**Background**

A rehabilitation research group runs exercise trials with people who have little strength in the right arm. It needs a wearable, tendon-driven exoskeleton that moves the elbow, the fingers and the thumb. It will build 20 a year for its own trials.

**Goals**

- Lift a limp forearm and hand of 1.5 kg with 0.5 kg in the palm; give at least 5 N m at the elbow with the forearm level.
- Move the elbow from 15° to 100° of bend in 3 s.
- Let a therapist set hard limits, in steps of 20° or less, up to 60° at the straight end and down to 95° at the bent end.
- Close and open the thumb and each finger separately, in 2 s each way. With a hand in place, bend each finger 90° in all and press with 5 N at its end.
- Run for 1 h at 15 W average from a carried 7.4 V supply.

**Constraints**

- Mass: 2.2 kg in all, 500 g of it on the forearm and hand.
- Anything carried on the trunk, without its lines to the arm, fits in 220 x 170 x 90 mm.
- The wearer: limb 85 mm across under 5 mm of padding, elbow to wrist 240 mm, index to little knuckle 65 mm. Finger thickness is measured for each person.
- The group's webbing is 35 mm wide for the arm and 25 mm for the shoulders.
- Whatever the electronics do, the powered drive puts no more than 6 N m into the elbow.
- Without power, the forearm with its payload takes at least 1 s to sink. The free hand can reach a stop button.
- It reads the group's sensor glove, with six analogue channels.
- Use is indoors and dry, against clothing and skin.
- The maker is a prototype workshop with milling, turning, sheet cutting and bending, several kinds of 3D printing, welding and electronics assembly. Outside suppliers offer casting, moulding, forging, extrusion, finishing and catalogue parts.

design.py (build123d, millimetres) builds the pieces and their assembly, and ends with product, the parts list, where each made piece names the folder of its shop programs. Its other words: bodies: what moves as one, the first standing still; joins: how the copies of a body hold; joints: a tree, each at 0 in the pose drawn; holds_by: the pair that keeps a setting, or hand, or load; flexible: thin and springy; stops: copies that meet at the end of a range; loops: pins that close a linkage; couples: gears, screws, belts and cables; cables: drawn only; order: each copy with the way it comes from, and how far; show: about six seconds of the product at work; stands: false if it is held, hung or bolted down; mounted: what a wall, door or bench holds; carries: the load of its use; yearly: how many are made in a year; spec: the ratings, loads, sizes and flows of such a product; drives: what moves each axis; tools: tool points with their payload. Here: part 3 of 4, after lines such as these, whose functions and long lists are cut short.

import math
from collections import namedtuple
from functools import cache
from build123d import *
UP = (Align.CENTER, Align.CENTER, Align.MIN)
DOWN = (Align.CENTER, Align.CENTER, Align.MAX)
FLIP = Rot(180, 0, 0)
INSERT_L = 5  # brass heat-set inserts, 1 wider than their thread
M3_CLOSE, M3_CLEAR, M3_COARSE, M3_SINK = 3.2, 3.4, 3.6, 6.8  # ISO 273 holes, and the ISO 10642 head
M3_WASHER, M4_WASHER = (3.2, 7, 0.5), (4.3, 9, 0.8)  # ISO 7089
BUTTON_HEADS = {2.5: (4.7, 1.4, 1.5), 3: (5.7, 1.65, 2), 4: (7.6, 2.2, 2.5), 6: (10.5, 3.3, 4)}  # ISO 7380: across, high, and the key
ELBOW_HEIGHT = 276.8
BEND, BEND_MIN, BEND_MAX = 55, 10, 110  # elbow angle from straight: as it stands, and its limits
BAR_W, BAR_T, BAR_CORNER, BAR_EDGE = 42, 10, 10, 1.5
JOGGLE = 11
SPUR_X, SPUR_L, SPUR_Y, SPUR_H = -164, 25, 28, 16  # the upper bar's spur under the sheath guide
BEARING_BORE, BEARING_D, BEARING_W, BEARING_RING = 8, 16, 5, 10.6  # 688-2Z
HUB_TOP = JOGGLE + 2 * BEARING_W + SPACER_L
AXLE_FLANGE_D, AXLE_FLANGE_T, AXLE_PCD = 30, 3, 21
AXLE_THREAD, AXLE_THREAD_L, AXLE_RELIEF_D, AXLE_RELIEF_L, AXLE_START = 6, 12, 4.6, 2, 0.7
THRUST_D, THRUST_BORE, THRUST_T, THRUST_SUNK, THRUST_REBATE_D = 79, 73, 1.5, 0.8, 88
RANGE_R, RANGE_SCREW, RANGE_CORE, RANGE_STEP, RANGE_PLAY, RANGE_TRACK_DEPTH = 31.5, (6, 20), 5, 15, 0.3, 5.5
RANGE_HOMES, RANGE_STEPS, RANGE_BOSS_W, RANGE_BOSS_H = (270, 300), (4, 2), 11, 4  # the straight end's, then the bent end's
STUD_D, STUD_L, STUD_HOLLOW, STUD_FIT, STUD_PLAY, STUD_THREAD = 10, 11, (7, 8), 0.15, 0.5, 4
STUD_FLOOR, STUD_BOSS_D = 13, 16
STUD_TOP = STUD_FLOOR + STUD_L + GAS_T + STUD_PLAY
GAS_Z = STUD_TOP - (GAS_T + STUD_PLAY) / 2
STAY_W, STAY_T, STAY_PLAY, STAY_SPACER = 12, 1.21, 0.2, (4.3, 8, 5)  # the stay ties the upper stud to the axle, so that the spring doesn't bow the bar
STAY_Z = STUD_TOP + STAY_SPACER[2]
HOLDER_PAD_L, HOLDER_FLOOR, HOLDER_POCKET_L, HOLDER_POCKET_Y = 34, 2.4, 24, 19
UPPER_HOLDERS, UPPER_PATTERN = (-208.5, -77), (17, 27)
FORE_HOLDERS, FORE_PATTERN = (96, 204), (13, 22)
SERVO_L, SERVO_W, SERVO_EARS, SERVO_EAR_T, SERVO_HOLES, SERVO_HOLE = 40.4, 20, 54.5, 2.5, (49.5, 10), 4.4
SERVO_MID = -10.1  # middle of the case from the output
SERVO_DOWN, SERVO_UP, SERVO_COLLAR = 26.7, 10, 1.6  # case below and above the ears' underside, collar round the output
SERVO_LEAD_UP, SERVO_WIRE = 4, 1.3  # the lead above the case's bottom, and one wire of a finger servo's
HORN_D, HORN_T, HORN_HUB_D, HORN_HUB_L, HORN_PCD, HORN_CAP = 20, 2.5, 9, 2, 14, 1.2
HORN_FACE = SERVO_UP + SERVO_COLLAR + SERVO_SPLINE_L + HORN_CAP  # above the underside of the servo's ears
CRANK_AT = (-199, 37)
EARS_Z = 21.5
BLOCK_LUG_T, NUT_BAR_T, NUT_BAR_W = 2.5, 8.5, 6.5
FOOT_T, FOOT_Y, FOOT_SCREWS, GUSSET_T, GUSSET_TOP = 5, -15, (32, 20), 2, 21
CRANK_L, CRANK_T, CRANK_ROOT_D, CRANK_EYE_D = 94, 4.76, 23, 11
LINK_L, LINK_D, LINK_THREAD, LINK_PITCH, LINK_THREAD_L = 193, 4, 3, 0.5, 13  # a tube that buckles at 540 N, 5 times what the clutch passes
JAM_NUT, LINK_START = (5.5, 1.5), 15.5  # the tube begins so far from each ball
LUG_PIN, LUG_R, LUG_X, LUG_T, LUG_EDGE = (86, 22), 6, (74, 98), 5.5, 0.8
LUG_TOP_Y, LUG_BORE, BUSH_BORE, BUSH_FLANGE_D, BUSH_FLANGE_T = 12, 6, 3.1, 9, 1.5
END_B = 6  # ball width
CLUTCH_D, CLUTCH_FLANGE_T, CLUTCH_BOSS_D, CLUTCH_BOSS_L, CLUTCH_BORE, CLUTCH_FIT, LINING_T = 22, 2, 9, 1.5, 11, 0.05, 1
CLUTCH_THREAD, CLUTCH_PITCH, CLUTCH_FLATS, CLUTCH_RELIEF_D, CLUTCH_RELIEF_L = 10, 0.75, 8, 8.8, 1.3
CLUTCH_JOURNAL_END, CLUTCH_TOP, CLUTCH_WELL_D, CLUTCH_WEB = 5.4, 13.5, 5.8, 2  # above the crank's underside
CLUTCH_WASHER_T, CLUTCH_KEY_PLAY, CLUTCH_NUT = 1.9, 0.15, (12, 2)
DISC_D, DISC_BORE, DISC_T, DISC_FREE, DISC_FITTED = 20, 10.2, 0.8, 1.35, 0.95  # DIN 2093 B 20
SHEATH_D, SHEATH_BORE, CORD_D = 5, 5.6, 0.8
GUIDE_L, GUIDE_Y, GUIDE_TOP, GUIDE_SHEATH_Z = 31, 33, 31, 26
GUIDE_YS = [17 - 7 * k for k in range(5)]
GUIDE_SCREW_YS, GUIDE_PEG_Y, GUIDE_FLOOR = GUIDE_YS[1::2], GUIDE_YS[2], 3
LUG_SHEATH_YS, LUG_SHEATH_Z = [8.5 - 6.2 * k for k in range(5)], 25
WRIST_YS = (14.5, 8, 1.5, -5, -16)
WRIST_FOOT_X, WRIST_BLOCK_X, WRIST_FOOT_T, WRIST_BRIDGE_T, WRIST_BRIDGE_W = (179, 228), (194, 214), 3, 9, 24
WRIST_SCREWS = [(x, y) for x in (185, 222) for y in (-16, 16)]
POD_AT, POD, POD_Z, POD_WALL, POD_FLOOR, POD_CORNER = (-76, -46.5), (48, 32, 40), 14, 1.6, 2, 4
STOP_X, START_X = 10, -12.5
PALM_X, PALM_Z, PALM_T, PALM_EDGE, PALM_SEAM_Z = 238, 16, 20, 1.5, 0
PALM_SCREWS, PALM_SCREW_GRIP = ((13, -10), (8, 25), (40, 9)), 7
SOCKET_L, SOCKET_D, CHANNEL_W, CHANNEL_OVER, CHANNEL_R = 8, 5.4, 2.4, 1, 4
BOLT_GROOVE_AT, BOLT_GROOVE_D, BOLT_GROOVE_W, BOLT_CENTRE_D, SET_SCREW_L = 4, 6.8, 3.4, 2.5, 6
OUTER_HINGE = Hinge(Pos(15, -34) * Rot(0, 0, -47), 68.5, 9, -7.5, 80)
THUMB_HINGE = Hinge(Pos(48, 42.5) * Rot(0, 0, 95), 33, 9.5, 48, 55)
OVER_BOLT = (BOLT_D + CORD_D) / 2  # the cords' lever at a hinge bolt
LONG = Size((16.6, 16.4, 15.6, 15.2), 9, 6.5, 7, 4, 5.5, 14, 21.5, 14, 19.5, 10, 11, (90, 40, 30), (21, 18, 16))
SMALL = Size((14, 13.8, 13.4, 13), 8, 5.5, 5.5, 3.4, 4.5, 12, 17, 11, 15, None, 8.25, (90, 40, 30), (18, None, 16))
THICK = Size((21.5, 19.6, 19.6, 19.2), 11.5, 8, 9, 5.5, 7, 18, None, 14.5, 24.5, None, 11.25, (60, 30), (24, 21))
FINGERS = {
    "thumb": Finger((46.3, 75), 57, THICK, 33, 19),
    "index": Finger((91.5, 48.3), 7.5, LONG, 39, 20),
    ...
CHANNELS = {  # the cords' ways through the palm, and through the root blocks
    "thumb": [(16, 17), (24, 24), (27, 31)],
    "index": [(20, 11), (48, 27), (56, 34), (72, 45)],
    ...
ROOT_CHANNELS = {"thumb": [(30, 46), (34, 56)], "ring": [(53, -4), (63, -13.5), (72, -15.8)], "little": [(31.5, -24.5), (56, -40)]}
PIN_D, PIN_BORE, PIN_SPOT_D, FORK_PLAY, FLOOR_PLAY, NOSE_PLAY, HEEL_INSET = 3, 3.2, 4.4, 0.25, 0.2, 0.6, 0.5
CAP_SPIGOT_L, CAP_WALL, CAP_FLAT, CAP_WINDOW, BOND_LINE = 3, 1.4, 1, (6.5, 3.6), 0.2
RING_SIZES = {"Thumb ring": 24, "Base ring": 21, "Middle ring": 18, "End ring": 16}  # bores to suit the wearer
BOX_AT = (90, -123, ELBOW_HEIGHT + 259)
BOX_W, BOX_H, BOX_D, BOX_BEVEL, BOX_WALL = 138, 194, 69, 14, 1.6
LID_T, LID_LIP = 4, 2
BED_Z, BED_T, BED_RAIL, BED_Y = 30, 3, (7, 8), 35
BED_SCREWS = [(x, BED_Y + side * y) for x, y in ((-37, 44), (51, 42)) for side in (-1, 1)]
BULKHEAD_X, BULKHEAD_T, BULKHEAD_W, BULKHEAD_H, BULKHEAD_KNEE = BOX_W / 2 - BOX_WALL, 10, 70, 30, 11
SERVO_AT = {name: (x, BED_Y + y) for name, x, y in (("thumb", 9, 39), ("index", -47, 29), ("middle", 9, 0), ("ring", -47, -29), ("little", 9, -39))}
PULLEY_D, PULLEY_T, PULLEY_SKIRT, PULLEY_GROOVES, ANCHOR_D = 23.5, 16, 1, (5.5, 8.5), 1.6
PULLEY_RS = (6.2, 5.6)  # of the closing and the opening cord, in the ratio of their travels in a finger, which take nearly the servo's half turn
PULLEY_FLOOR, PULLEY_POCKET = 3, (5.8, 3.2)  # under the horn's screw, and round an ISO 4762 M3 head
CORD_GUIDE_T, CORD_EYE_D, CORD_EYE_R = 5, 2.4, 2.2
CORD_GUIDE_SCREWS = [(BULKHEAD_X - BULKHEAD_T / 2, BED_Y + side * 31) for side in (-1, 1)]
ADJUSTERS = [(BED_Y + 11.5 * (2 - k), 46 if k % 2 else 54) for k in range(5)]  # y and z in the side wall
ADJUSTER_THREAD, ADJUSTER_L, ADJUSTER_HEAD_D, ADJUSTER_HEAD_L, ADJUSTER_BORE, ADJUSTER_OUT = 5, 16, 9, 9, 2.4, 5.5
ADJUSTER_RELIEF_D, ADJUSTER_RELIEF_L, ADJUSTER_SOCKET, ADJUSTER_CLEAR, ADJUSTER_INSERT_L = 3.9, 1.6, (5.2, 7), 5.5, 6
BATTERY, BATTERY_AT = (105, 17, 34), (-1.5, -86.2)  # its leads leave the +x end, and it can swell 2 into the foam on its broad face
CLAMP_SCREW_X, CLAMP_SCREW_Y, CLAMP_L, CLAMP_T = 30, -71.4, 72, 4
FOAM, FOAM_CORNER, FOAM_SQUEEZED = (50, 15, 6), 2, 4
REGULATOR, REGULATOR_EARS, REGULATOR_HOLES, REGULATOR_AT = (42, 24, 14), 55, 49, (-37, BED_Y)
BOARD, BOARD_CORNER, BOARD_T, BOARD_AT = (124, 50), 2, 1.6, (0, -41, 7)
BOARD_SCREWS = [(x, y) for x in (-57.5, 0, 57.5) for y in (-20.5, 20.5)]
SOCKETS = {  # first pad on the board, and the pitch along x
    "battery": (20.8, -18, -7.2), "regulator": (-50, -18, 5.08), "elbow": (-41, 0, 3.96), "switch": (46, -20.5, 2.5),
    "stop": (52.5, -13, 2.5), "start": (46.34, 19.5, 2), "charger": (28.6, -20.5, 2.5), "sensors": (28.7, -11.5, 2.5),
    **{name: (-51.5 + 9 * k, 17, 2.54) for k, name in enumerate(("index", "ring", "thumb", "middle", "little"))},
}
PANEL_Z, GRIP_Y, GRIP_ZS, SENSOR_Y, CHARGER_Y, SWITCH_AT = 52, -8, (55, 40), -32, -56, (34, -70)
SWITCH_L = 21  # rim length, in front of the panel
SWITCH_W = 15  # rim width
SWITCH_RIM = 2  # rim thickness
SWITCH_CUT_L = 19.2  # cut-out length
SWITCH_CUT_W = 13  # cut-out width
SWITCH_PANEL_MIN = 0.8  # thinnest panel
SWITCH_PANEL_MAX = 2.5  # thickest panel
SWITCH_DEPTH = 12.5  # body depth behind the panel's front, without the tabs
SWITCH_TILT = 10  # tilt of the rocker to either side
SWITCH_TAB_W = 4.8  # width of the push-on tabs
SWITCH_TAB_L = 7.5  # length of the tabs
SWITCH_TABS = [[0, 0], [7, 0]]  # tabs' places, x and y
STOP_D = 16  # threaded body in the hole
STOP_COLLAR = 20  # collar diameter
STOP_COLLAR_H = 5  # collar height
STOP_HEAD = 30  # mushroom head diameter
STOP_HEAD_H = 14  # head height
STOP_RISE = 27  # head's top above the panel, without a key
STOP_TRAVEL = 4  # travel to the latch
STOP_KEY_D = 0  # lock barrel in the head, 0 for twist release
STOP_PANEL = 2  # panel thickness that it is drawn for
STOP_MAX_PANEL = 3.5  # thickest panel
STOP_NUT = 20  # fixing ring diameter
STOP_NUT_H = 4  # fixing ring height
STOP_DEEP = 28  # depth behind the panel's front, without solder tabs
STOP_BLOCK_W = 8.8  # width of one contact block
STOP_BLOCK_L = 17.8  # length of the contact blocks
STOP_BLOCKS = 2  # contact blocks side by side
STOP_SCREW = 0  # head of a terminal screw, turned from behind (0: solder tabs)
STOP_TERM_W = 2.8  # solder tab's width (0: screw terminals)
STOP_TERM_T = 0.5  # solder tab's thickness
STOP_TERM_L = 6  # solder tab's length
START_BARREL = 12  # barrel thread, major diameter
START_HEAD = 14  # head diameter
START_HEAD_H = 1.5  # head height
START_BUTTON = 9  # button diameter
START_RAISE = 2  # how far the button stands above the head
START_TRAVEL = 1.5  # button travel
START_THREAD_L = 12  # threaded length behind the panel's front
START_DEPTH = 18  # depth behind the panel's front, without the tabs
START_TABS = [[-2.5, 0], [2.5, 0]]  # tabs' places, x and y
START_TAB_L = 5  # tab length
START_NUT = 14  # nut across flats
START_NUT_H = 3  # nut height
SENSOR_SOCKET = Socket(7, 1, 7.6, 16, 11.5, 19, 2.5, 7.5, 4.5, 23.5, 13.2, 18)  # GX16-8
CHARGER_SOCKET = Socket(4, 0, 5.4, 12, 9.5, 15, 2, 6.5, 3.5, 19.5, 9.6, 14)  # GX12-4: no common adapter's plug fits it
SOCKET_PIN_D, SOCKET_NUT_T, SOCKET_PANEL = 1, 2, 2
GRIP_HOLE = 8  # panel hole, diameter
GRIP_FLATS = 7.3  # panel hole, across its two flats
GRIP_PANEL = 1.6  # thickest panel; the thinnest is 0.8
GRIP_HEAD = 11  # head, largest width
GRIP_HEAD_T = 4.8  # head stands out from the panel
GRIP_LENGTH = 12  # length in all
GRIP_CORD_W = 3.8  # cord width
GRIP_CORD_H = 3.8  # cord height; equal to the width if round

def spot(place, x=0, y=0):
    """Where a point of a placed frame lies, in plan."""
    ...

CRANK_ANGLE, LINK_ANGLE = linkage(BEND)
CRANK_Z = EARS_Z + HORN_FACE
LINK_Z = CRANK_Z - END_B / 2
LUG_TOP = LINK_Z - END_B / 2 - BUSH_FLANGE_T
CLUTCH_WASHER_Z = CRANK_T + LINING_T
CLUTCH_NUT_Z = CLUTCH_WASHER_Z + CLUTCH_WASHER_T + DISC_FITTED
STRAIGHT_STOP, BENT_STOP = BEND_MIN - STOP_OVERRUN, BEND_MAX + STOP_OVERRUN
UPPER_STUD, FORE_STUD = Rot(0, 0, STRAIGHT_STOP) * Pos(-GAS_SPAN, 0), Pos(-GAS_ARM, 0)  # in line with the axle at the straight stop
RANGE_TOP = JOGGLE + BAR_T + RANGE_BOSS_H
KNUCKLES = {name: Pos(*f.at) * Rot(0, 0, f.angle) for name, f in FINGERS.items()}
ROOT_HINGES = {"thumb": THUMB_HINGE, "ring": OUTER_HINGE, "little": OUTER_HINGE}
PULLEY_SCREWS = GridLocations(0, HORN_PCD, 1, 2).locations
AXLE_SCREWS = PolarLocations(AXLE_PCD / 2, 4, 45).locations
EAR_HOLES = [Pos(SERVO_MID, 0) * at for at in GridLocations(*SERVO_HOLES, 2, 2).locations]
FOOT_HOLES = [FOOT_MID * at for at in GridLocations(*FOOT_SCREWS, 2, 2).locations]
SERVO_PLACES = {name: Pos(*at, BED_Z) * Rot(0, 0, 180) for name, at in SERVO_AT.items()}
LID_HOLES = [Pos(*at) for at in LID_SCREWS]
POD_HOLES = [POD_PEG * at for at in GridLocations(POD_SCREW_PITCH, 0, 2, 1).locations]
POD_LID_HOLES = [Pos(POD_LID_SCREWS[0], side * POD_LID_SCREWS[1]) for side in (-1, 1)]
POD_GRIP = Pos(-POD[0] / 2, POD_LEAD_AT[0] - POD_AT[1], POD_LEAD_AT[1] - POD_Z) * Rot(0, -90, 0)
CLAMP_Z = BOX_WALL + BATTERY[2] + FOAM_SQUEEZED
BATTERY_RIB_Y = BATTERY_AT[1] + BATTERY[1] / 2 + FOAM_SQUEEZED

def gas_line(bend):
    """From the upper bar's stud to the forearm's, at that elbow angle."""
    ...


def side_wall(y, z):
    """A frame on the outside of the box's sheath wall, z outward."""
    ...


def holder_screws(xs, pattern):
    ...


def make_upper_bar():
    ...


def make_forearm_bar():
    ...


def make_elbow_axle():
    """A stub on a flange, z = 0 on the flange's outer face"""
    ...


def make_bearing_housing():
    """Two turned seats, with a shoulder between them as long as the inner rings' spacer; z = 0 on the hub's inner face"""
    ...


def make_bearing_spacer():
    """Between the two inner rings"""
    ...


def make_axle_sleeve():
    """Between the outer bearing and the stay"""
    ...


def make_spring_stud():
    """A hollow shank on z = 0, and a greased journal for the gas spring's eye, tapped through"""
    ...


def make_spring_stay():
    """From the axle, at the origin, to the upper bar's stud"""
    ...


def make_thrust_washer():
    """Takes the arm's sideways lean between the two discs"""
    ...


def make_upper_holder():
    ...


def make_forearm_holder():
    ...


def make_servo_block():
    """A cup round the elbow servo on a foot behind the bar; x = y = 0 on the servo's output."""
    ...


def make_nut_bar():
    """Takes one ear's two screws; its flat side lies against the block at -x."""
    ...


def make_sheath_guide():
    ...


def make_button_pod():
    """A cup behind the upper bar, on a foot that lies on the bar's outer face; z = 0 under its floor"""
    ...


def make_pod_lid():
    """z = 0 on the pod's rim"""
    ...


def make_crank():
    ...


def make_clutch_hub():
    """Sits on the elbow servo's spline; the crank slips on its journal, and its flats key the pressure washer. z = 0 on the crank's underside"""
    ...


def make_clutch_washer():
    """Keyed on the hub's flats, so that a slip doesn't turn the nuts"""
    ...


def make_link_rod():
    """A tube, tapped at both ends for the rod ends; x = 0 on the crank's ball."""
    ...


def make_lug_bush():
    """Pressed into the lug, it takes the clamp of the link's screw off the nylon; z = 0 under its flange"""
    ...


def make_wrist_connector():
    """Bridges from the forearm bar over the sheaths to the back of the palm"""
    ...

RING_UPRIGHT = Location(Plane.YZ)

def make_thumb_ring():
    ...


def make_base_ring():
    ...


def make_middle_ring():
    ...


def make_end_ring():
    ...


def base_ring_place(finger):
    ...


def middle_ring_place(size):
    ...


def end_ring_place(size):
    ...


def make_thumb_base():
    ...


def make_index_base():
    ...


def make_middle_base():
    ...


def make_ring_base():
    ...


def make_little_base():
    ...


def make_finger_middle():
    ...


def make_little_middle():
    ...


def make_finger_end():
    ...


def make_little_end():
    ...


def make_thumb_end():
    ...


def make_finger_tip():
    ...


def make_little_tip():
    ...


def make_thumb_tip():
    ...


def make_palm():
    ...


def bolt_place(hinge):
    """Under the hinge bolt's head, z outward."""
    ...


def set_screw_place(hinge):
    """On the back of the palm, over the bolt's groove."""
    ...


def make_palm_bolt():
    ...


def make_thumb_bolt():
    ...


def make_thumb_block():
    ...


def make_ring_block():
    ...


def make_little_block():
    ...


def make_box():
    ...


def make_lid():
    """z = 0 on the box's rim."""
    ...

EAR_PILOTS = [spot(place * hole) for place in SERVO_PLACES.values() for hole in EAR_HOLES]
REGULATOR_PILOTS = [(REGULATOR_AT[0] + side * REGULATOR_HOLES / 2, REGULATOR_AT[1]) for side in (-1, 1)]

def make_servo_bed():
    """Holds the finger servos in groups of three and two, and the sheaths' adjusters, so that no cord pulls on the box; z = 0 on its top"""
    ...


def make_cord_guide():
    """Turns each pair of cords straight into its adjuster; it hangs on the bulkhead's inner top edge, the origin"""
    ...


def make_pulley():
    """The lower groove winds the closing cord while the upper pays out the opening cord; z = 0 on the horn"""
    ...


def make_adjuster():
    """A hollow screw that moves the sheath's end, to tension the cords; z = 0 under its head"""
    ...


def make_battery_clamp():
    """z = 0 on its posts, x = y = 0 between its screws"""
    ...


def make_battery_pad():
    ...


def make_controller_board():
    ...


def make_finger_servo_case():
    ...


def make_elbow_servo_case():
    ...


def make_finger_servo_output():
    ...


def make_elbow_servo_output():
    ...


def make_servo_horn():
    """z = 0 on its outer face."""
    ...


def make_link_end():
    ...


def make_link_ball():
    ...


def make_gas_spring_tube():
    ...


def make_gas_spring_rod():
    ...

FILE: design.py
def make_clutch_spring():
    """Drawn at its free height"""
    with BuildPart() as disc:
        with BuildSketch(Plane.XZ):
            Polygon((DISC_D / 2, 0), (DISC_D / 2, DISC_T), (DISC_BORE / 2, DISC_FREE), (DISC_BORE / 2, DISC_FREE - DISC_T), align=None)
        revolve(axis=Axis.Z)
    return disc.part


def make_battery():
    with BuildPart() as pack:
        Box(*BATTERY, align=UP)
        fillet(pack.edges().filter_by(Axis.X), 2)
    return pack.part


def make_regulator():
    with BuildPart() as regulator:
        Box(*REGULATOR, align=UP)
        with Locations((0, 0, REGULATOR[2])):
            with GridLocations(4, 0, 9, 1):
                Box(2, REGULATOR[1], 3, align=DOWN, mode=Mode.SUBTRACT)  # fins
        with BuildSketch():
            RectangleRounded(REGULATOR_EARS, 12, 3)
            with GridLocations(REGULATOR_HOLES, 0, 2, 1):
                Circle(M3_CLEAR / 2, mode=Mode.SUBTRACT)
        extrude(amount=SERVO_EAR_T)
    return regulator.part


def make_switch_housing():
    with BuildPart() as housing:
        with Locations((0, 0, SWITCH_RIM / 2)):
            Box(SWITCH_L, SWITCH_W, SWITCH_RIM)
        fillet(housing.edges().filter_by(Axis.Z), 1)
        chamfer(housing.faces().sort_by(Axis.Z)[-1].edges(), 0.5)
        with Locations((0, 0, -SWITCH_DEPTH / 2)):
            Box(SWITCH_CUT_L - 0.3, SWITCH_CUT_W - 0.3, SWITCH_DEPTH)
        with BuildSketch(Plane.XZ):  # snap wedges at both ends; their slopes take every panel thickness
            end = SWITCH_CUT_L / 2 - 0.2
            Polygon((end, -SWITCH_PANEL_MIN), (end + 0.75, -SWITCH_PANEL_MAX - 0.4), (end, -SWITCH_DEPTH * 0.65), align=None)
            mirror(about=Plane.YZ)
        extrude(amount=SWITCH_CUT_W * 0.22, both=True)
        with Locations((0, 0, -2.5 - SWITCH_L / 10)):  # well for the rocker
            Box(SWITCH_CUT_L - 2.3, SWITCH_CUT_W - 1.7, SWITCH_L, align=(Align.CENTER, Align.CENTER, Align.MIN), mode=Mode.SUBTRACT)
        with Locations(Location((0, 0, SWITCH_RIM / 2), (90, 0, 0))):
            Cylinder(0.65, SWITCH_CUT_W - 0.8, mode=Mode.SUBTRACT)  # the rocker's pivots snap in here
        with Locations(*[(x, y, -SWITCH_DEPTH - SWITCH_TAB_L / 2) for x, y in SWITCH_TABS]):
            Box(0.8, SWITCH_TAB_W, SWITCH_TAB_L)
        with Locations(*[Location((x, y, -SWITCH_DEPTH - SWITCH_TAB_L * 0.6), (0, 90, 0)) for x, y in SWITCH_TABS]):
            Cylinder(SWITCH_TAB_W / 7, 2, mode=Mode.SUBTRACT)
    return housing.part


def make_switch_rocker():
    r, slope = SWITCH_CUT_L / 2 - 1.3, math.tan(math.radians(SWITCH_TILT))
    top = SWITCH_RIM / 2 + 0.3  # height of the V's bottom above the pivot
    with BuildPart() as level:
        with BuildSketch(Plane.XZ):
            Circle(r)
            Polygon((0, top), (r, top + r * slope), (r, -2), (-r, -2), (-r, top + r * slope), align=None, mode=Mode.INTERSECT)
        extrude(amount=SWITCH_CUT_W / 2 - 1, both=True)
        with Locations(Location((0, 0, 0), (90, 0, 0))):
            Cylinder(0.6, SWITCH_CUT_W - 0.9)
        with BuildSketch(Plane(Location((0.55 * r, 0, top + 0.55 * r * slope), (0, -SWITCH_TILT, 0)))):
            Rectangle(r * 0.4, 0.6)  # I: on
        extrude(amount=-0.2, mode=Mode.SUBTRACT)
        with BuildSketch(Plane(Location((-0.55 * r, 0, top + 0.55 * r * slope), (0, SWITCH_TILT, 0)))):
            Circle(r * 0.2)  # O: off
            Circle(r * 0.2 - 0.5, mode=Mode.SUBTRACT)
        extrude(amount=-0.2, mode=Mode.SUBTRACT)
    with BuildPart() as rocker:
        with Locations(Location((0, 0, SWITCH_RIM / 2), (0, -SWITCH_TILT, 0))):
            add(level.part)
    return rocker.part


def make_stop_body():
    with BuildPart() as body:
        Cylinder(STOP_COLLAR / 2, STOP_COLLAR_H, align=(Align.CENTER, Align.CENTER, Align.MIN))
        fillet(body.edges().group_by(Axis.Z)[-1], 1.2)
        Cylinder(STOP_D / 2, STOP_MAX_PANEL + STOP_NUT_H + 2, rotation=(180, 0, 0), align=(Align.CENTER, Align.CENTER, Align.MIN))
        with Locations((0, 0, STOP_COLLAR_H)):
            Cylinder(0.41 * STOP_D + 0.15, 2 * STOP_TRAVEL + 2, mode=Mode.SUBTRACT)  # the head's stem slides here
    return body.part


def make_stop_head():
    with BuildPart() as head:
        with Locations((0, 0, STOP_RISE - STOP_HEAD_H / 2)):
            Cylinder(STOP_HEAD / 2, STOP_HEAD_H)
        fillet(head.edges().group_by(Axis.Z)[-1], 0.5 * STOP_HEAD_H)
        fillet(head.edges().group_by(Axis.Z)[0], 1.5)
        with Locations((0, 0, STOP_COLLAR_H - 0.8)):
            Cylinder(0.41 * STOP_D, STOP_RISE - STOP_COLLAR_H - 2, align=(Align.CENTER, Align.CENTER, Align.MIN))
        if STOP_KEY_D:
            with Locations((0, 0, STOP_RISE - 1)):
                Cylinder(STOP_KEY_D / 2, 5, align=(Align.CENTER, Align.CENTER, Align.MIN))
            with Locations((0, 0, STOP_RISE + 4)):
                Box(2, 0.55 * STOP_KEY_D, 6, mode=Mode.SUBTRACT)  # keyway
        else:
            with BuildSketch(Plane.XY.offset(STOP_RISE)):  # arrows that show the way to turn
                for a in (0, 120, 240):
                    SlotArc(CenterArc((0, 0), 0.19 * STOP_HEAD, a, 60), 0.035 * STOP_HEAD)
                    with Locations(Location((0.19 * STOP_HEAD * math.cos(math.radians(a)), 0.19 * STOP_HEAD * math.sin(math.radians(a)), 0), (0, 0, a + 30))):
                        RegularPolygon(0.07 * STOP_HEAD, 3)
            extrude(amount=-0.7, mode=Mode.SUBTRACT)
    return head.part


def make_stop_nut():
    with BuildPart() as nut:
        with Locations((0, 0, -STOP_PANEL - STOP_NUT_H / 2)):
            Cylinder(STOP_NUT / 2, STOP_NUT_H)
            with PolarLocations(STOP_NUT / 2, 12):
                Cylinder(0.05 * STOP_NUT, STOP_NUT_H, mode=Mode.SUBTRACT)
            Cylinder(STOP_D / 2, STOP_NUT_H, mode=Mode.SUBTRACT)
    return nut.part

def make_stop_contacts():
    top = -STOP_MAX_PANEL - STOP_NUT_H - 2
    with BuildPart() as contacts:
        with Locations((0, 0, top - 3)):
            Box(STOP_COLLAR, STOP_COLLAR, 6)  # coupling on the body's end
        fillet(contacts.edges().filter_by(Axis.Z), 2)
        with Locations((0, 0, (top - 6 - STOP_DEEP) / 2)):
            with GridLocations(STOP_BLOCK_W, 0, STOP_BLOCKS, 1):
                Box(STOP_BLOCK_W - 0.3, STOP_BLOCK_L, STOP_DEEP + top - 6)
        if STOP_SCREW:
            with GridLocations(STOP_BLOCK_W, STOP_BLOCK_L, STOP_BLOCKS, 2):
                with Locations((0, 0, 8 - STOP_DEEP)):
                    Box(4.5, 12, 4.5, mode=Mode.SUBTRACT)  # the wire goes in at the block's end
            with GridLocations(STOP_BLOCK_W, STOP_BLOCK_L - 10, STOP_BLOCKS, 2):
                with Locations((0, 0, -STOP_DEEP)):
                    Cylinder(STOP_SCREW / 2 + 0.5, 6, mode=Mode.SUBTRACT)
                with Locations((0, 0, 2.2 - STOP_DEEP)):
                    Cylinder(STOP_SCREW / 2, 2.4)  # terminal screw, sunk
                with Locations((0, 0, 1 - STOP_DEEP)):
                    Box(STOP_SCREW, 1, 1.6, mode=Mode.SUBTRACT)
        else:
            with Locations((0, 0, -STOP_DEEP - STOP_TERM_L / 2)):
                with GridLocations(STOP_BLOCK_W, STOP_BLOCK_L - 1.6 * STOP_TERM_W, STOP_BLOCKS, 2):
                    Box(STOP_TERM_W, STOP_TERM_T, STOP_TERM_L)
    return contacts.part


def make_start_body():
    with BuildPart() as body:
        Cylinder(START_HEAD / 2, START_HEAD_H, align=UP)
        chamfer(body.edges().sort_by(Axis.Z)[-1], 0.8)
        Cylinder(START_BARREL / 2, START_THREAD_L, align=DOWN)
        Cylinder(START_BARREL / 2 - 1, START_DEPTH, align=DOWN)  # plastic switch block
        with Locations(*[(x, y, -START_DEPTH) for x, y in START_TABS]):
            Box(0.5, 2.2, START_TAB_L, align=DOWN)
        with Locations(*[Pos(x, y, 2 - START_DEPTH - START_TAB_L) * Rot(0, 90, 0) for x, y in START_TABS]):
            Cylinder(0.6, 1, mode=Mode.SUBTRACT)
        with Locations((0, 0, START_HEAD_H - 2.6 - START_TRAVEL)):
            Cylinder(START_BUTTON / 2 + 0.1, START_DEPTH, align=UP, mode=Mode.SUBTRACT)
    return body.part


def make_start_button():
    with BuildPart() as button:
        with Locations((0, 0, START_HEAD_H - 2.5)):
            Cylinder(START_BUTTON / 2, 2.5 + START_RAISE, align=UP)
        fillet(button.edges().sort_by(Axis.Z)[-1], 0.25)
    return button.part


def make_start_nut():
    with BuildPart() as nut:
        with BuildSketch(Plane.XY.offset(-STOP_PANEL)):
            RegularPolygon(START_NUT / 2, 6, major_radius=False)
            Circle(START_BARREL / 2 + 0.04, mode=Mode.SUBTRACT)
        extrude(amount=-START_NUT_H)
    return nut.part


def socket_pin_places(socket):
    return [*[Pos()] * socket.middle, *PolarLocations(socket.circle / 2, socket.ring, 90 + 180 / socket.ring).locations]


def socket_shell(socket):
    with BuildPart() as shell:
        Cylinder(socket.thread / 2, socket.back, align=DOWN)
        Cylinder(socket.flange / 2, socket.flange_t, align=DOWN)
        Cylinder(socket.thread / 2, socket.front, align=UP)
        chamfer(shell.faces().sort_by(Axis.Z)[-1].edges(), 0.4)
        Hole(socket.inside / 2)
        with Locations((0, socket.inside / 2)):  # the slot for the plug's key
            Box(2.2, 1.2, socket.front + 1, align=UP, mode=Mode.SUBTRACT)
    return shell.part


def socket_insert(socket):
    with BuildPart() as insert:
        with Locations((0, 0, -socket.back)):
            Cylinder(socket.inside / 2 - 0.03, socket.back + 1, align=UP)
        with Locations(*socket_pin_places(socket)):
            Hole(SOCKET_PIN_D / 2 + 0.03)
    return insert.part


def socket_pins(socket):
    ends = [Pos(0, 0, -socket.back - socket.cup) * at for at in socket_pin_places(socket)]
    with BuildPart() as pins:
        with Locations(*ends):
            Cylinder(SOCKET_PIN_D / 2, socket.length - 2, align=UP)
        chamfer(pins.faces().group_by(Axis.Z)[-1].edges(), 0.2 * SOCKET_PIN_D)
        with Locations(*ends):  # hollow ends for the solder
            Cylinder(0.32 * SOCKET_PIN_D, socket.cup - 0.5, align=UP, mode=Mode.SUBTRACT)
    return pins.part


def socket_nut(socket):
    with BuildPart() as nut:
        with BuildSketch(Plane.XY.offset(SOCKET_PANEL)):
            RegularPolygon(socket.nut / 2, 6, major_radius=False)
            Circle(socket.thread / 2 + 0.04, mode=Mode.SUBTRACT)
        extrude(amount=SOCKET_NUT_T)
    return nut.part


def make_grip_bushing():
    tail, corner = GRIP_LENGTH - GRIP_HEAD_T, min(GRIP_CORD_W, GRIP_CORD_H) / 2 - 0.01
    with BuildPart() as bushing:
        Cylinder(GRIP_HOLE / 2 - 0.1, GRIP_PANEL + 0.1, align=(Align.CENTER, Align.CENTER, Align.MAX))
        with Locations((0, 0, -tail)):
            Cone(GRIP_HOLE / 2 - 0.9, GRIP_HOLE / 2 + 0.5, tail - GRIP_PANEL - 0.1, align=(Align.CENTER, Align.CENTER, Align.MIN))  # snaps behind the panel
        Box(2 * GRIP_HOLE, GRIP_FLATS - 0.2, 2 * GRIP_LENGTH, mode=Mode.INTERSECT)
        with BuildSketch():
            Circle(GRIP_HEAD / 2)
            Rectangle(GRIP_HEAD, GRIP_FLATS + 2.4, mode=Mode.INTERSECT)
        extrude(amount=GRIP_HEAD_T)
        fillet(bushing.faces().sort_by(Axis.Z)[-1].edges(), 0.8)
        with BuildSketch(Plane.XY.offset(-tail)):
            RectangleRounded(GRIP_CORD_W, GRIP_CORD_H, corner)
        extrude(amount=GRIP_LENGTH, mode=Mode.SUBTRACT)
        for y, z in ((0.5, -tail), (-0.5, -0.35 * tail), (0.5, 0.4 * GRIP_HEAD_T)):
            with BuildSketch(Plane.XY.offset(z)):
                with Locations((0, y)):
                    RectangleRounded(GRIP_CORD_W, GRIP_CORD_H, corner)
            extrude(amount=0.4 * tail, mode=Mode.SUBTRACT)  # what stays between are the ridges that bend and grip the cord
        with Locations((0, 0, -tail)):
            Box(2 * GRIP_HOLE, 0.3, tail, align=(Align.CENTER, Align.CENTER, Align.MIN), mode=Mode.SUBTRACT)  # split between the halves
        with Locations((0, 0, 0)):
            Box(GRIP_HEAD, 0.3, GRIP_HEAD_T, align=(Align.MAX, Align.CENTER, Align.MIN), mode=Mode.SUBTRACT)  # the other side of the head is the hinge
    return bushing.part


# ---- Standard parts

@cache
def screw(kind, d, length):
    """The head bears on z = 0, or is flush with it if countersunk."""
    head_d, head_h, key = {"ISO4762": (2 * d - 0.5, d, d - 0.5), "ISO10642": (2.24 * d, 0.62 * d, 2), "ISO4026": (d, d, 1.5),
                           "ISO7380": BUTTON_HEADS.get(d), "ISO7045": (5.6, 2.4, None), "TAPPING": (5.5, 2.4, None)}[kind]
    top = 0 if kind in ("ISO10642", "ISO4026") else head_h
    with BuildPart() as part:
        Cylinder(d / 2, length, align=DOWN)
        chamfer(part.edges().group_by(Axis.Z)[0], 0.3 * d if kind == "TAPPING" else 0.3)
        if kind == "ISO10642":
            Cone(d / 2, head_d / 2, head_h, align=DOWN)
        elif kind == "ISO7380":
            with BuildSketch(Plane.XZ):
                with BuildLine():
                    rim = Polyline((0.6 * key, head_h), (0, head_h), (0, 0), (head_d / 2, 0), (head_d / 2, 0.15 * head_h))
                    RadiusArc(rim @ 0, rim @ 1, 0.55 * head_d)
                make_face()
            revolve(axis=Axis.Z)
        elif top:
            Cylinder(head_d / 2, head_h, align=UP)
            fillet(part.edges().group_by(Axis.Z)[-1], head_h * (0.1 if key else 0.55))
        with BuildSketch(Plane.XY.offset(top)):
            if key:
                RegularPolygon(key / 2, 6, major_radius=False)
            else:
                Rectangle(3, 0.7)
                Rectangle(0.7, 3)
        extrude(amount=-0.6 * head_h, mode=Mode.SUBTRACT)
    return part.part


@cache
def nut(d, flats, height, collar=0):
    with BuildPart() as part:
        with BuildSketch():
            RegularPolygon(flats / 2, 6, major_radius=False)
        extrude(amount=height)
        if collar:
            Cylinder(0.47 * flats, height + collar, align=UP)
            fillet(part.edges().group_by(Axis.Z)[-1], 0.5)
        Hole(d / 2)
    return part.part


@cache
def sleeve(bore_d, d, length):
    """A washer or bearing ring on z = 0; with a negative length, an insert below it."""
    with BuildPart() as part:
        with BuildSketch():
            Circle(d / 2)
            Circle(bore_d / 2, mode=Mode.SUBTRACT)
        extrude(amount=length)
    return part.part


@cache
def dowel(d, length):
    with BuildPart() as part:
        Cylinder(d / 2, length, align=UP)
        chamfer(part.edges().filter_by(GeomType.CIRCLE), d / 10)
    return part.part


# ---- Where things stand

ARM = Location(Plane((0, 0, ELBOW_HEIGHT), x_dir=(0, 0, -1), z_dir=(0, 1, 0)))
FOREARM = ARM * Rot(0, 0, BEND)
HAND = FOREARM * Pos(PALM_X, 0, PALM_Z)
BLOCK = ARM * Pos(*CRANK_AT)
CRANK = BLOCK * Pos(0, 0, CRANK_Z) * Rot(0, 0, CRANK_ANGLE)
LINK = CRANK * Pos(CRANK_L, 0, LINK_Z - CRANK_Z) * Rot(0, 0, LINK_ANGLE - CRANK_ANGLE)
END_LYING = Rot(90, 0, 0) * Rot(0, -90, 0)  # a rod end's bore along z, and its stud along x
LUG = FOREARM * Pos(*LUG_PIN, LUG_TOP)
STUDS = [ARM * UPPER_STUD, FOREARM * FORE_STUD]
GAS_FITTED = gas_line(BEND).length
GAS_SPRING = ARM * Pos(*spot(UPPER_STUD), GAS_Z) * Rot(0, 0, math.degrees(math.atan2(gas_line(BEND).Y, gas_line(BEND).X)))
BOX = Location(Plane(BOX_AT, x_dir=(0, 1, 0), z_dir=(1, 0, 0)))
PULLEYS = {name: BOX * place * Pos(0, 0, HORN_FACE) for name, place in SERVO_PLACES.items()}
PCB = BOX * Pos(*BOARD_AT)
SWITCH = BOX * Pos(*SWITCH_AT, BOX_D + LID_T)
GRIPS = [BOX * side_wall(GRIP_Y, z) for z in GRIP_ZS]  # of the elbow servo's lead, and the pod's
SENSOR, CHARGER = (BOX * side_wall(y, PANEL_Z) * Pos(0, 0, -BOX_WALL) for y in (SENSOR_Y, CHARGER_Y))
POD_PLACE = ARM * Pos(*POD_AT, POD_Z)
POD_PANEL = POD_PLACE * Pos(0, 0, POD[2] + STOP_PANEL)
STOP, START = POD_PANEL * Pos(STOP_X, 0), POD_PANEL * Pos(START_X, 0) * Rot(0, 0, 90)
BEARINGS = [Pos(0, 0, JOGGLE), Pos(0, 0, HUB_TOP - BEARING_W)]


def finger_pins(name):
    """The frames of a finger's pins, from the knuckle outward."""
    finger = FINGERS[name]
    return [HAND * KNUCKLES[name] * Pos(x, 0) for x in (0, finger.base, *([finger.base + finger.size.middle] if finger.size.middle else []))]


def finger_rings(name):
    """Each ring's place, with the number of the segment that carries it."""
    finger, pins = FINGERS[name], finger_pins(name)
    rings = [(0, pins[0] * base_ring_place(finger))]
    if finger.size.middle_ring:
        rings.append((1, pins[1] * middle_ring_place(finger.size)))
    return [*rings, (len(pins) - 1, pins[-1] * end_ring_place(finger.size))]


def rings_of(piece):
    """The finger, segment and place of each ring of that size."""
    return [(name, n, at * RING_UPRIGHT) for name in FINGERS for n, at in finger_rings(name) if FINGERS[name].size.bores[n] == RING_SIZES[piece]]


LONG_FINGERS = ("index", "middle", "ring")
across = lambda pin, size: pin * Rot(90, 0, 0) * Pos(0, 0, -size.pin / 2)
cap_place = lambda name: finger_pins(name)[-1] * Pos(FINGERS[name].size.end, 0)

if __name__ == "__main__":
    upper_holder, forearm_holder, nut_bar, link_end = make_upper_holder(), make_forearm_holder(), make_nut_bar(), make_link_end()
    finger_middle, finger_end, finger_tip = make_finger_middle(), make_finger_end(), make_finger_tip()
    thumb_ring, base_ring, middle_ring, end_ring = make_thumb_ring(), make_base_ring(), make_middle_ring(), make_end_ring()
    servo, output, horn, pulley, adjuster = make_finger_servo_case(), make_finger_servo_output(), make_servo_horn(), make_pulley(), make_adjuster()
    insert, bushing, battery_pad = sleeve(3, 4, -INSERT_L), make_grip_bushing(), make_battery_pad()
    holder_holes = [*[ARM * at for at in holder_screws(UPPER_HOLDERS, UPPER_PATTERN)], *[FOREARM * at for at in holder_screws(FORE_HOLDERS, FORE_PATTERN)]]
    foot_holes = [BLOCK * Pos(0, 0, BAR_T) * at for at in FOOT_HOLES]
    guide_holes = [ARM * Pos(SPUR_X, y, BAR_T) for y in GUIDE_SCREW_YS]
    pod_holes = [ARM * Pos(*POD_AT, BAR_T) * at for at in POD_HOLES]
    wrist_holes = [FOREARM * Pos(x, y, BAR_T) for x, y in WRIST_SCREWS]
    palm_holes = [HAND * Pos(x, y, PALM_T / 2) for x, y in PALM_SCREWS]
    bed_holes = [BOX * Pos(x, y, BED_Z - BED_RAIL[1]) for x, y in BED_SCREWS]
    pilots = [BOX * Pos(x, y, BED_Z + z) for places, z in ((EAR_PILOTS + REGULATOR_PILOTS, 0), (CORD_GUIDE_SCREWS, BULKHEAD_H)) for x, y in places]
    board_holes = [PCB * Pos(x, y) for x, y in BOARD_SCREWS]
    clamp_holes = [BOX * Pos(side * CLAMP_SCREW_X, CLAMP_SCREW_Y, CLAMP_Z) for side in (-1, 1)]
    lid_holes = [BOX * Pos(0, 0, BOX_D) * at for at in LID_HOLES]
    adjuster_holes = [BOX * side_wall(*at) for at in ADJUSTERS]
    set_screws = [HAND * set_screw_place(hinge) for hinge in (THUMB_HINGE, OUTER_HINGE)]
    link_ends, link_ball, stud = [LINK, LINK * Pos(LINK_L, 0) * Rot(0, 0, 180)], make_link_ball(), make_spring_stud()
    under_lug = LUG * Pos(0, 0, -LUG_T) * FLIP
    link_washers = [CRANK * Pos(CRANK_L, 0, -END_B) * FLIP, LUG * Pos(0, 0, BUSH_FLANGE_T + END_B), under_lug]
    assembly = Compound(children=[
        ARM * make_upper_bar(),  # Upper bar-1
        FOREARM * make_forearm_bar(),  # Forearm bar-1
        ARM * Pos(0, 0, BAR_T) * make_elbow_axle(),  # Elbow axle-1
        *[ARM * Pos(0, 0, BAR_T - AXLE_FLANGE_T) * at * sleeve(3, 4, -4) for at in AXLE_SCREWS],  # Axle insert
        *[ARM * Pos(0, 0, BAR_T) * at * screw("ISO10642", 3, 8) for at in AXLE_SCREWS],  # Axle screw
        ARM * Pos(0, 0, BAR_T - THRUST_SUNK) * make_thrust_washer(),  # Thrust washer-1
        FOREARM * Pos(0, 0, JOGGLE) * make_bearing_housing(),  # Bearing housing-1
        *[ARM * at * sleeve(BEARING_BORE, BEARING_RING, BEARING_W) for at in BEARINGS],  # Bearing inner ring
        *[ARM * at * sleeve(BEARING_RING + 0.1, BEARING_D, BEARING_W) for at in BEARINGS],  # Bearing outer ring
        ARM * Pos(0, 0, JOGGLE + BEARING_W) * make_bearing_spacer(),  # Bearing spacer-1
        ARM * Pos(0, 0, HUB_TOP) * make_axle_sleeve(),  # Axle sleeve-1
        ARM * Pos(0, 0, STAY_Z + STAY_T) * nut(AXLE_THREAD, 10, 5.2, 1.8),  # Axle nut-1
        *[FOREARM * Rot(0, 0, home) * Pos(RANGE_R, 0, RANGE_TOP) * screw("ISO7380", *RANGE_SCREW) for home in RANGE_HOMES],  # Range screw
        *[at * Pos(0, 0, STUD_FLOOR) * stud for at in STUDS],  # Spring stud
        GAS_SPRING * make_gas_spring_tube(),  # Gas spring tube-1
        GAS_SPRING * Pos(GAS_FITTED, 0) * Rot(0, 0, 180) * make_gas_spring_rod(),  # Gas spring rod-1
        STUDS[1] * Pos(0, 0, STUD_TOP) * sleeve(*M4_WASHER),  # Stud washer-1
        STUDS[1] * Pos(0, 0, STUD_TOP + M4_WASHER[2]) * screw("ISO7380", STUD_THREAD, 8),  # Stud screw-1
        STUDS[0] * Pos(0, 0, STUD_TOP) * sleeve(*STAY_SPACER),  # Stay spacer-1
        ARM * Pos(0, 0, STAY_Z) * Rot(0, 0, STRAIGHT_STOP) * make_spring_stay(),  # Spring stay-1
        STUDS[0] * Pos(0, 0, STAY_Z + STAY_T) * screw("ISO7380", STUD_THREAD, 12),  # Stay screw-1
        *[ARM * Pos(x, 0) * upper_holder for x in UPPER_HOLDERS],  # Upper holder
        *[FOREARM * Pos(x, 0) * forearm_holder for x in FORE_HOLDERS],  # Forearm holder
        *[at * FLIP * sleeve(2.5, 3.5, -INSERT_L) for at in holder_holes],  # Holder insert
        *[at * Pos(0, 0, -HOLDER_FLOOR) * FLIP * screw("ISO7380", 2.5, 8) for at in holder_holes],  # Holder screw
        BLOCK * make_servo_block(),  # Servo block-1
        ARM * Pos(SPUR_X, 0) * make_sheath_guide(),  # Sheath guide-1
        *[at * insert for at in foot_holes + guide_holes + wrist_holes + palm_holes],  # Arm insert
        *[at * Pos(0, 0, FOOT_T) * screw("ISO10642", 3, 10) for at in foot_holes],  # Block screw
        *[at * Pos(0, 0, GUIDE_FLOOR) * screw("ISO4762", 3, 8) for at in guide_holes],  # Guide screw
        BLOCK * Pos(0, 0, EARS_Z) * make_elbow_servo_case(),  # Elbow servo case-1
        CRANK * Pos(0, 0, EARS_Z - CRANK_Z) * make_elbow_servo_output(),  # Elbow servo output-1
        *[BLOCK * Pos(SERVO_MID, 0, EARS_Z - BLOCK_LUG_T) * Rot(0, 0, turn) * Pos(SERVO_HOLES[0] / 2, 0) * nut_bar for turn in (0, 180)],  # Nut bar
        *[BLOCK * Pos(0, 0, EARS_Z + SERVO_EAR_T) * at * screw("TAPPING", 2.9, 12) for at in EAR_HOLES],  # Ear screw
        *[at * horn for at in PULLEYS.values()],  # Servo horn
        *[at * Pos(0, 0, PULLEY_FLOOR) * screw("ISO7045", 3, 8) for at in PULLEYS.values()],  # Horn screw
        CRANK * make_clutch_hub(),  # Clutch hub-1
        CRANK * Pos(0, 0, CLUTCH_WEB - HORN_CAP) * screw("ISO4762", 3, 6),  # Hub screw-1
        *[CRANK * Pos(0, 0, z) * sleeve(CLUTCH_BORE, CLUTCH_D, LINING_T) for z in (-LINING_T, CRANK_T)],  # Clutch lining
        CRANK * make_crank(),  # Crank-1
        CRANK * Pos(0, 0, CLUTCH_WASHER_Z) * make_clutch_washer(),  # Clutch washer-1
        CRANK * Pos(0, 0, CLUTCH_WASHER_Z + CLUTCH_WASHER_T) * make_clutch_spring(),  # Clutch spring-1
        *[CRANK * Pos(0, 0, CLUTCH_NUT_Z + k * CLUTCH_NUT[1]) * nut(CLUTCH_THREAD, *CLUTCH_NUT) for k in range(2)],  # Clutch nut
        LINK * make_link_rod(),  # Link rod-1
        *[at * END_LYING * link_end for at in link_ends],  # Link end
        *[at * END_LYING * link_ball for at in link_ends],  # Link ball
        *[at * Pos(LINK_START, 0) * Rot(0, -90, 0) * Rot(0, 0, 30) * nut(LINK_THREAD, *JAM_NUT) for at in link_ends],  # Jam nut
        LUG * make_lug_bush(),  # Lug bush-1
        *[at * sleeve(*M3_WASHER) for at in link_washers],  # Link washer
        link_washers[0] * Pos(0, 0, M3_WASHER[2]) * screw("ISO7380", LINK_THREAD, 12),  # Crank screw-1
        link_washers[1] * Pos(0, 0, M3_WASHER[2]) * screw("ISO7380", LINK_THREAD, 20),  # Lug screw-1
        under_lug * Pos(0, 0, M3_WASHER[2]) * nut(LINK_THREAD, 5.5, 2.4, 1.6),  # Lug nut-1
        FOREARM * make_wrist_connector(),  # Wrist connector-1
        *[at * Pos(0, 0, WRIST_FOOT_T) * screw("ISO10642", 3, 8) for at in wrist_holes],  # Wrist screw
        *[at * Pos(0, 0, PALM_SCREW_GRIP) * screw("ISO10642", 3, 12) for at in palm_holes],  # Palm screw
        HAND * make_palm(),  # Palm-1
        HAND * make_thumb_block(),  # Thumb block-1
        HAND * make_ring_block(),  # Ring finger block-1
        HAND * make_little_block(),  # Little finger block-1
        HAND * bolt_place(THUMB_HINGE) * make_thumb_bolt(),  # Thumb bolt-1
        HAND * bolt_place(OUTER_HINGE) * make_palm_bolt(),  # Palm bolt-1
        *[at * sleeve(3, 4, -4) for at in set_screws],  # Palm insert
        *[at * Pos(0, 0, BOLT_GROOVE_D / 2 + SET_SCREW_L - PALM_T / 2) * screw("ISO4026", 3, SET_SCREW_L) for at in set_screws],  # Set screw
        finger_pins("thumb")[0] * make_thumb_base(),  # Thumb base-1
        finger_pins("index")[0] * make_index_base(),  # Index base-1
        finger_pins("middle")[0] * make_middle_base(),  # Middle base-1
        finger_pins("ring")[0] * make_ring_base(),  # Ring base-1
        finger_pins("little")[0] * make_little_base(),  # Little base-1
        *[finger_pins(name)[1] * finger_middle for name in LONG_FINGERS],  # Finger middle
        finger_pins("little")[1] * make_little_middle(),  # Little middle-1
        finger_pins("thumb")[1] * make_thumb_end(),  # Thumb end-1
        *[finger_pins(name)[2] * finger_end for name in LONG_FINGERS],  # Finger end
        finger_pins("little")[2] * make_little_end(),  # Little end-1
        cap_place("thumb") * make_thumb_tip(),  # Thumb tip-1
        *[cap_place(name) * finger_tip for name in LONG_FINGERS],  # Finger tip
        cap_place("little") * make_little_tip(),  # Little tip-1
        *[across(pin, THICK) * dowel(PIN_D, THICK.pin) for pin in finger_pins("thumb")],  # Thumb pin
        *[across(pin, LONG) * dowel(PIN_D, LONG.pin) for name in LONG_FINGERS for pin in finger_pins(name)],  # Finger pin
        *[across(pin, SMALL) * dowel(PIN_D, SMALL.pin) for pin in finger_pins("little")],  # Little pin
        *[at * thumb_ring for *_, at in rings_of("Thumb ring")],  # Thumb ring
        *[at * base_ring for *_, at in rings_of("Base ring")],  # Base ring
        *[at * middle_ring for *_, at in rings_of("Middle ring")],  # Middle ring
        *[at * end_ring for *_, at in rings_of("End ring")],  # End ring
        BOX * make_box(),  # Box-1
        *[at * insert for at in bed_holes + board_holes + clamp_holes + lid_holes],  # Box insert
        BOX * Pos(0, 0, BED_Z) * make_servo_bed(),  # Servo bed-1
        *[at * Pos(0, 0, BED_RAIL[1]) * screw("ISO10642", 3, 12) for at in bed_holes],  # Bed screw
        *[BOX * at * servo for at in SERVO_PLACES.values()],  # Finger servo case
        *[BOX * at * output for at in SERVO_PLACES.values()],  # Finger servo output
        *[at * Pos(0, 0, SERVO_EAR_T) * screw("TAPPING", 2.9, 9.5) for at in pilots],  # Tapping screw
        *[at * pulley for at in PULLEYS.values()],  # Pulley
        *[at * hole * screw("ISO4762", 3, 4) for at in PULLEYS.values() for hole in PULLEY_SCREWS],  # Pulley screw
        *[at * Pos(0, 0, PULLEY_T) * hole * screw("TAPPING", 2.9, 6.5) for at in PULLEYS.values() for hole in PULLEY_SCREWS],  # Cord screw
        BOX * Pos(BULKHEAD_X - BULKHEAD_T, BED_Y, BED_Z + BULKHEAD_H) * make_cord_guide(),  # Cord guide-1
        *[at * Pos(0, 0, -BOX_WALL) * sleeve(ADJUSTER_THREAD, ADJUSTER_THREAD + 1, -ADJUSTER_INSERT_L) for at in adjuster_holes],  # Adjuster insert
        *[at * Pos(0, 0, ADJUSTER_OUT) * adjuster for at in adjuster_holes],  # Adjuster
        *[at * nut(ADJUSTER_THREAD, 8, 2.5) for at in adjuster_holes],  # Adjuster nut
        BOX * Pos(*REGULATOR_AT, BED_Z) * make_regulator(),  # Regulator-1
        PCB * make_controller_board(),  # Controller board-1
        *[at * Pos(0, 0, BOARD_T) * screw("ISO7045", 3, 6) for at in board_holes],  # Board screw
        BOX * Pos(*BATTERY_AT, BOX_WALL) * make_battery(),  # Battery-1
        BOX * Pos(0, BATTERY_AT[1], CLAMP_Z - FOAM[2]) * battery_pad,  # Battery pad-1
        BOX * Pos(0, BATTERY_RIB_Y, BOX_WALL + BATTERY[2] / 2) * Rot(90, 0, 0) * battery_pad,  # Battery pad-2
        BOX * Pos(0, CLAMP_SCREW_Y, CLAMP_Z) * make_battery_clamp(),  # Battery clamp-1
        *[at * Pos(0, 0, CLAMP_T) * screw("ISO10642", 3, 8) for at in clamp_holes],  # Clamp screw
        SWITCH * make_switch_housing(),  # Switch housing-1
        SWITCH * make_switch_rocker(),  # Switch rocker-1
        SENSOR * socket_shell(SENSOR_SOCKET),  # Sensor socket shell-1
        SENSOR * socket_insert(SENSOR_SOCKET),  # Sensor socket insert-1
        SENSOR * socket_pins(SENSOR_SOCKET),  # Sensor socket pins-1
        SENSOR * Pos(0, 0, BOX_WALL - SOCKET_PANEL) * socket_nut(SENSOR_SOCKET),  # Sensor socket nut-1
        CHARGER * socket_shell(CHARGER_SOCKET),  # Charger socket shell-1
        CHARGER * socket_insert(CHARGER_SOCKET),  # Charger socket insert-1
        CHARGER * socket_pins(CHARGER_SOCKET),  # Charger socket pins-1
        CHARGER * Pos(0, 0, BOX_WALL - SOCKET_PANEL) * socket_nut(CHARGER_SOCKET),  # Charger socket nut-1
        *[at * bushing for at in (*GRIPS, POD_PLACE * POD_GRIP)],  # Strain relief
        BOX * Pos(0, 0, BOX_D) * make_lid(),  # Lid-1

        *[at * Pos(0, 0, LID_T) * screw("ISO10642", 3, 8) for at in lid_holes],  # Lid screw
        POD_PLACE * make_button_pod(),  # Button pod-1
        *[at * insert for at in pod_holes],  # Pod insert
        *[at * Pos(0, 0, FOOT_T) * screw("ISO10642", 3, 10) for at in pod_holes],  # Pod screw
        POD_PLACE * Pos(0, 0, POD[2]) * make_pod_lid(),  # Pod lid-1
        *[POD_PANEL * at * screw("TAPPING", 2.9, 9.5) for at in POD_LID_HOLES],  # Pod lid screw
        STOP * make_stop_body(),  # Stop body-1
        STOP * make_stop_head(),  # Stop head-1
        STOP * make_stop_nut(),  # Stop nut-1
        STOP * make_stop_contacts(),  # Stop contacts-1
        START * make_start_body(),  # Start body-1
        START * make_start_button(),  # Start button-1
        START * make_start_nut(),  # Start nut-1
    ])


# ---- Cables

def point(place, x=0, y=0, z=0):
    return [round(v, 2) for v in (place * Pos(x, y, z)).position]


def way(place, x=0, y=0, z=0):
    return [round(v, 4) for v in ((place * Pos(x, y, z)).position - place.position).normalized()]


def cable(d, finish, *stops):
    """Stops are (body, frame, point) or (body, frame, point, heading); without a heading it follows its neighbours."""
    at = [Vector(point(stop[1], *stop[2])) for stop in stops]
    legs = [(b - a).normalized() for a, b in zip(at, at[1:])]
    headings = [(a + b).normalized() for a, b in zip([legs[0], *legs], [*legs, legs[-1]])]
    return {"d": d, "finish": finish, "through": [
        [stop[0], list(p), way(stop[1], *stop[3]) if len(stop) > 3 else [round(v, 4) for v in heading]] for stop, p, heading in zip(stops, at, headings)]}


X, Y, Z, BACK, LOW, IN = (1, 0, 0), (0, 1, 0), (0, 0, 1), (-1, 0, 0), (0, -1, 0), (0, 0, -1)
ARCHES = (  # each sheath's service bow from the box to the upper bar: 300 long or more, where a level reach with a straight elbow takes 285
    ((-316, -144, 19), (-305, -121, 64), (-284, -88, 85), (-258, -53, 82), (-217, 5, 39)),
    ((-307, -135, 14), (-303, -110, 59), (-282, -76, 77), (-256, -42, 71), (-218, 0, 34)),
    ((-297, -154, 33), (-285, -128, 75), (-260, -96, 85), (-240, -70, 76), (-212, -10, 32)),
    ((-283, -149, 33), (-267, -133, 76), (-246, -113, 89), (-228, -91, 85), (-211, -19, 33)),
    ((-271, -164, 47), (-259, -143, 82), (-242, -123, 90), (-226, -99, 83), (-211, -27, 32)),
)
BUNDLE = ((17, 26), (13.5, 30.5), (10, 24.5), (7, 29.5), (4.5, 24.5))  # y and z where they lie in two layers, in front of the gas spring's sweep
ELBOW_PASS = [(32.5 - 4.9 * k, 31 if k % 2 else 26.5) for k in range(5)]  # they cross the hub's back this far inside the axis, and so high


def sheath_stops(k):
    bend = ARM * Rot(0, 0, BEND / 2)
    return [
        ("frame", BOX * side_wall(*ADJUSTERS[k]), (0, 0, ADJUSTER_OUT + ADJUSTER_HEAD_L - ADJUSTER_SOCKET[1]), Z),
        ("frame", BOX * side_wall(*ADJUSTERS[k]), (0, 0, ADJUSTER_OUT + ADJUSTER_HEAD_L + 3), Z),
        *[("frame", ARM, at) for at in ARCHES[k]],
        *[("frame", ARM, (SPUR_X + side * GUIDE_L / 2, GUIDE_YS[k], GUIDE_SHEATH_Z), X) for side in (-1, 1)],
        ("frame", ARM, (-115, GUIDE_YS[0] - 4.7 * k, BUNDLE[k][1])),
        ("frame", ARM, (-55, *BUNDLE[k])),
        ("frame", bend, (0, *ELBOW_PASS[k]), X),
        *[("forearm", FOREARM, (x, LUG_SHEATH_YS[k], LUG_SHEATH_Z), X) for x in (LUG_X[0] - 2, LUG_X[1])],
        *[("forearm", FOREARM, (x, WRIST_YS[k], PALM_Z), X) for x in (WRIST_FOOT_X[0], WRIST_BLOCK_X[1], PALM_X + SOCKET_L)],
    ]


SEGMENTS = {name: [f"{name} {part}" for part in (("base", "middle", "end") if finger.size.middle else ("base", "end"))] for name, finger in FINGERS.items()}


def in_box(*points):
    return [("frame", BOX, at) for at in points]


def cord(name, side):
    """Braided polyethylene, 900 N: from the pulley through the sheath to its own knot in the fingertip; side -1 closes, 1 opens."""
    k, size = list(FINGERS).index(name), FINGERS[name].size
    drum, z, pins = f"{name} pulley", PULLEY_GROOVES[side > 0], finger_pins(name)
    round_pulley = lambda angle: (PULLEYS[name] * Rot(0, 0, side * angle), (PULLEY_RS[side > 0] + 0.1, 0, z), (0, side, 0))
    eye = Vector(BULKHEAD_X - BULKHEAD_T - CORD_GUIDE_T / 2, *ADJUSTERS[k])
    ahead, aside = eye.X - SERVO_AT[name][0], eye.Y - SERVO_AT[name][1]
    off_drum = 180 + math.degrees(math.atan2(side * aside, ahead) - math.acos(PULLEY_RS[side > 0] / math.hypot(ahead, aside)))
    on_drum, leaving = ((-180, -130, -80, -25), (72, off_drum)) if side > 0 else ((0, off_drum / 2, off_drum - 10), (off_drum,))
    lever = size.back if side > 0 else -size.arm
    over_bolt = side * max(abs(lever), OVER_BOLT + 0.1)
    root = f"{name} root" if name in ROOT_HINGES else "forearm"
    stops = [
        *[(drum, *round_pulley(angle)) for angle in on_drum], *[("frame", *round_pulley(angle)) for angle in leaving],
        ("frame", BOX, tuple(eye)),
        ("frame", BOX * side_wall(*ADJUSTERS[k]), (0, 0, ADJUSTER_OUT - ADJUSTER_L), Z),
        *sheath_stops(k),
        *[("forearm", HAND, (x, y, over_bolt if name in ROOT_HINGES else lever)) for x, y in CHANNELS[name]],
        *[(root, HAND, (x, y, over_bolt if n == 0 else lever)) for n, (x, y) in enumerate(ROOT_CHANNELS.get(name, []))],
        (root, pins[0], (-size.neck, 0, lever), X),
        *[(body, pin, (size.reach, 0, lever), X) for body, pin in zip(SEGMENTS[name], pins)],
        *[(SEGMENTS[name][-1], pins[-1], (size.end + x, 0, side * size.arm), X) for x in (0, CAP_SPIGOT_L + 0.5)],
    ]
    return cable(CORD_D, "white plastic", *stops)


def pad(socket, pin, rise=0):
    """A lead's end, coming down on that pin of a socket of the board."""
    x, y, pitch = SOCKETS[socket]
    return "frame", PCB, (x + (pin - 1) * pitch, y, BOARD_T + rise), IN


LEAD_COLOURS = ("brown plastic", "red plastic", "orange plastic")  # ground, supply, pulse


def servo_wire(name, pin):
    """One wire of a finger servo's flat lead."""
    x, y = SERVO_AT[name]
    socket_x, low, aside = BOARD_AT[0] + SOCKETS[name][0] + SOCKETS[name][2], BED_Z - SERVO_DOWN + SERVO_LEAD_UP, (pin - 2) * SERVO_WIRE
    lane, z = x - 16 + aside, low + y / 14 + 2.5
    return cable(SERVO_WIRE, LEAD_COLOURS[pin - 1], ("frame", BOX, (x + SERVO_MID, y - aside, low), BACK), ("frame", BOX, (lane, y - 6, low + 2), LOW),
                 *([("frame", BOX, (lane, 0, z), LOW)] if y > 20 else []),
                 ("frame", BOX, ((lane + socket_x + aside) / 2 if y > 0 else lane - 3, -16, 18.5)), pad(name, pin, 4), pad(name, pin))


def panel_wire(d, finish, place, tab, socket, pin, *between):
    return cable(d, finish, ("frame", place, tab, IN), *in_box(*between), pad(socket, pin, 8), pad(socket, pin))


def regulator_wire(pin, finish):
    """Out of the regulator's end, and along the lane between the two rows of servos."""
    bend, z = (8, 11)[pin > 2], BED_Z + (7.5, 10.3)[pin % 2]
    x, y = REGULATOR_AT[0] + REGULATOR[0] / 2, REGULATOR_AT[1] - 17.5
    socket_x = BOARD_AT[0] + SOCKETS["regulator"][0] + (pin - 1) * SOCKETS["regulator"][2]
    return cable(2.6, finish, ("frame", BOX, (x, y + bend, z), X), *[("frame", BOX, (x + bend, along, z), LOW) for along in (y, -12)],
                 *in_box(((x + bend + socket_x) / 2, -38, z)), pad("regulator", pin, 16), pad("regulator", pin, 9))


def battery_tail(y):
    """Out of the pack's end, and up past it."""
    end, middle = BATTERY_AT[0] + BATTERY[0] / 2, BOX_WALL + BATTERY[2] / 2
    return [("frame", BOX, (end, y, middle), X), ("frame", BOX, (end + 10.5, y, middle + 10.5), Z)]
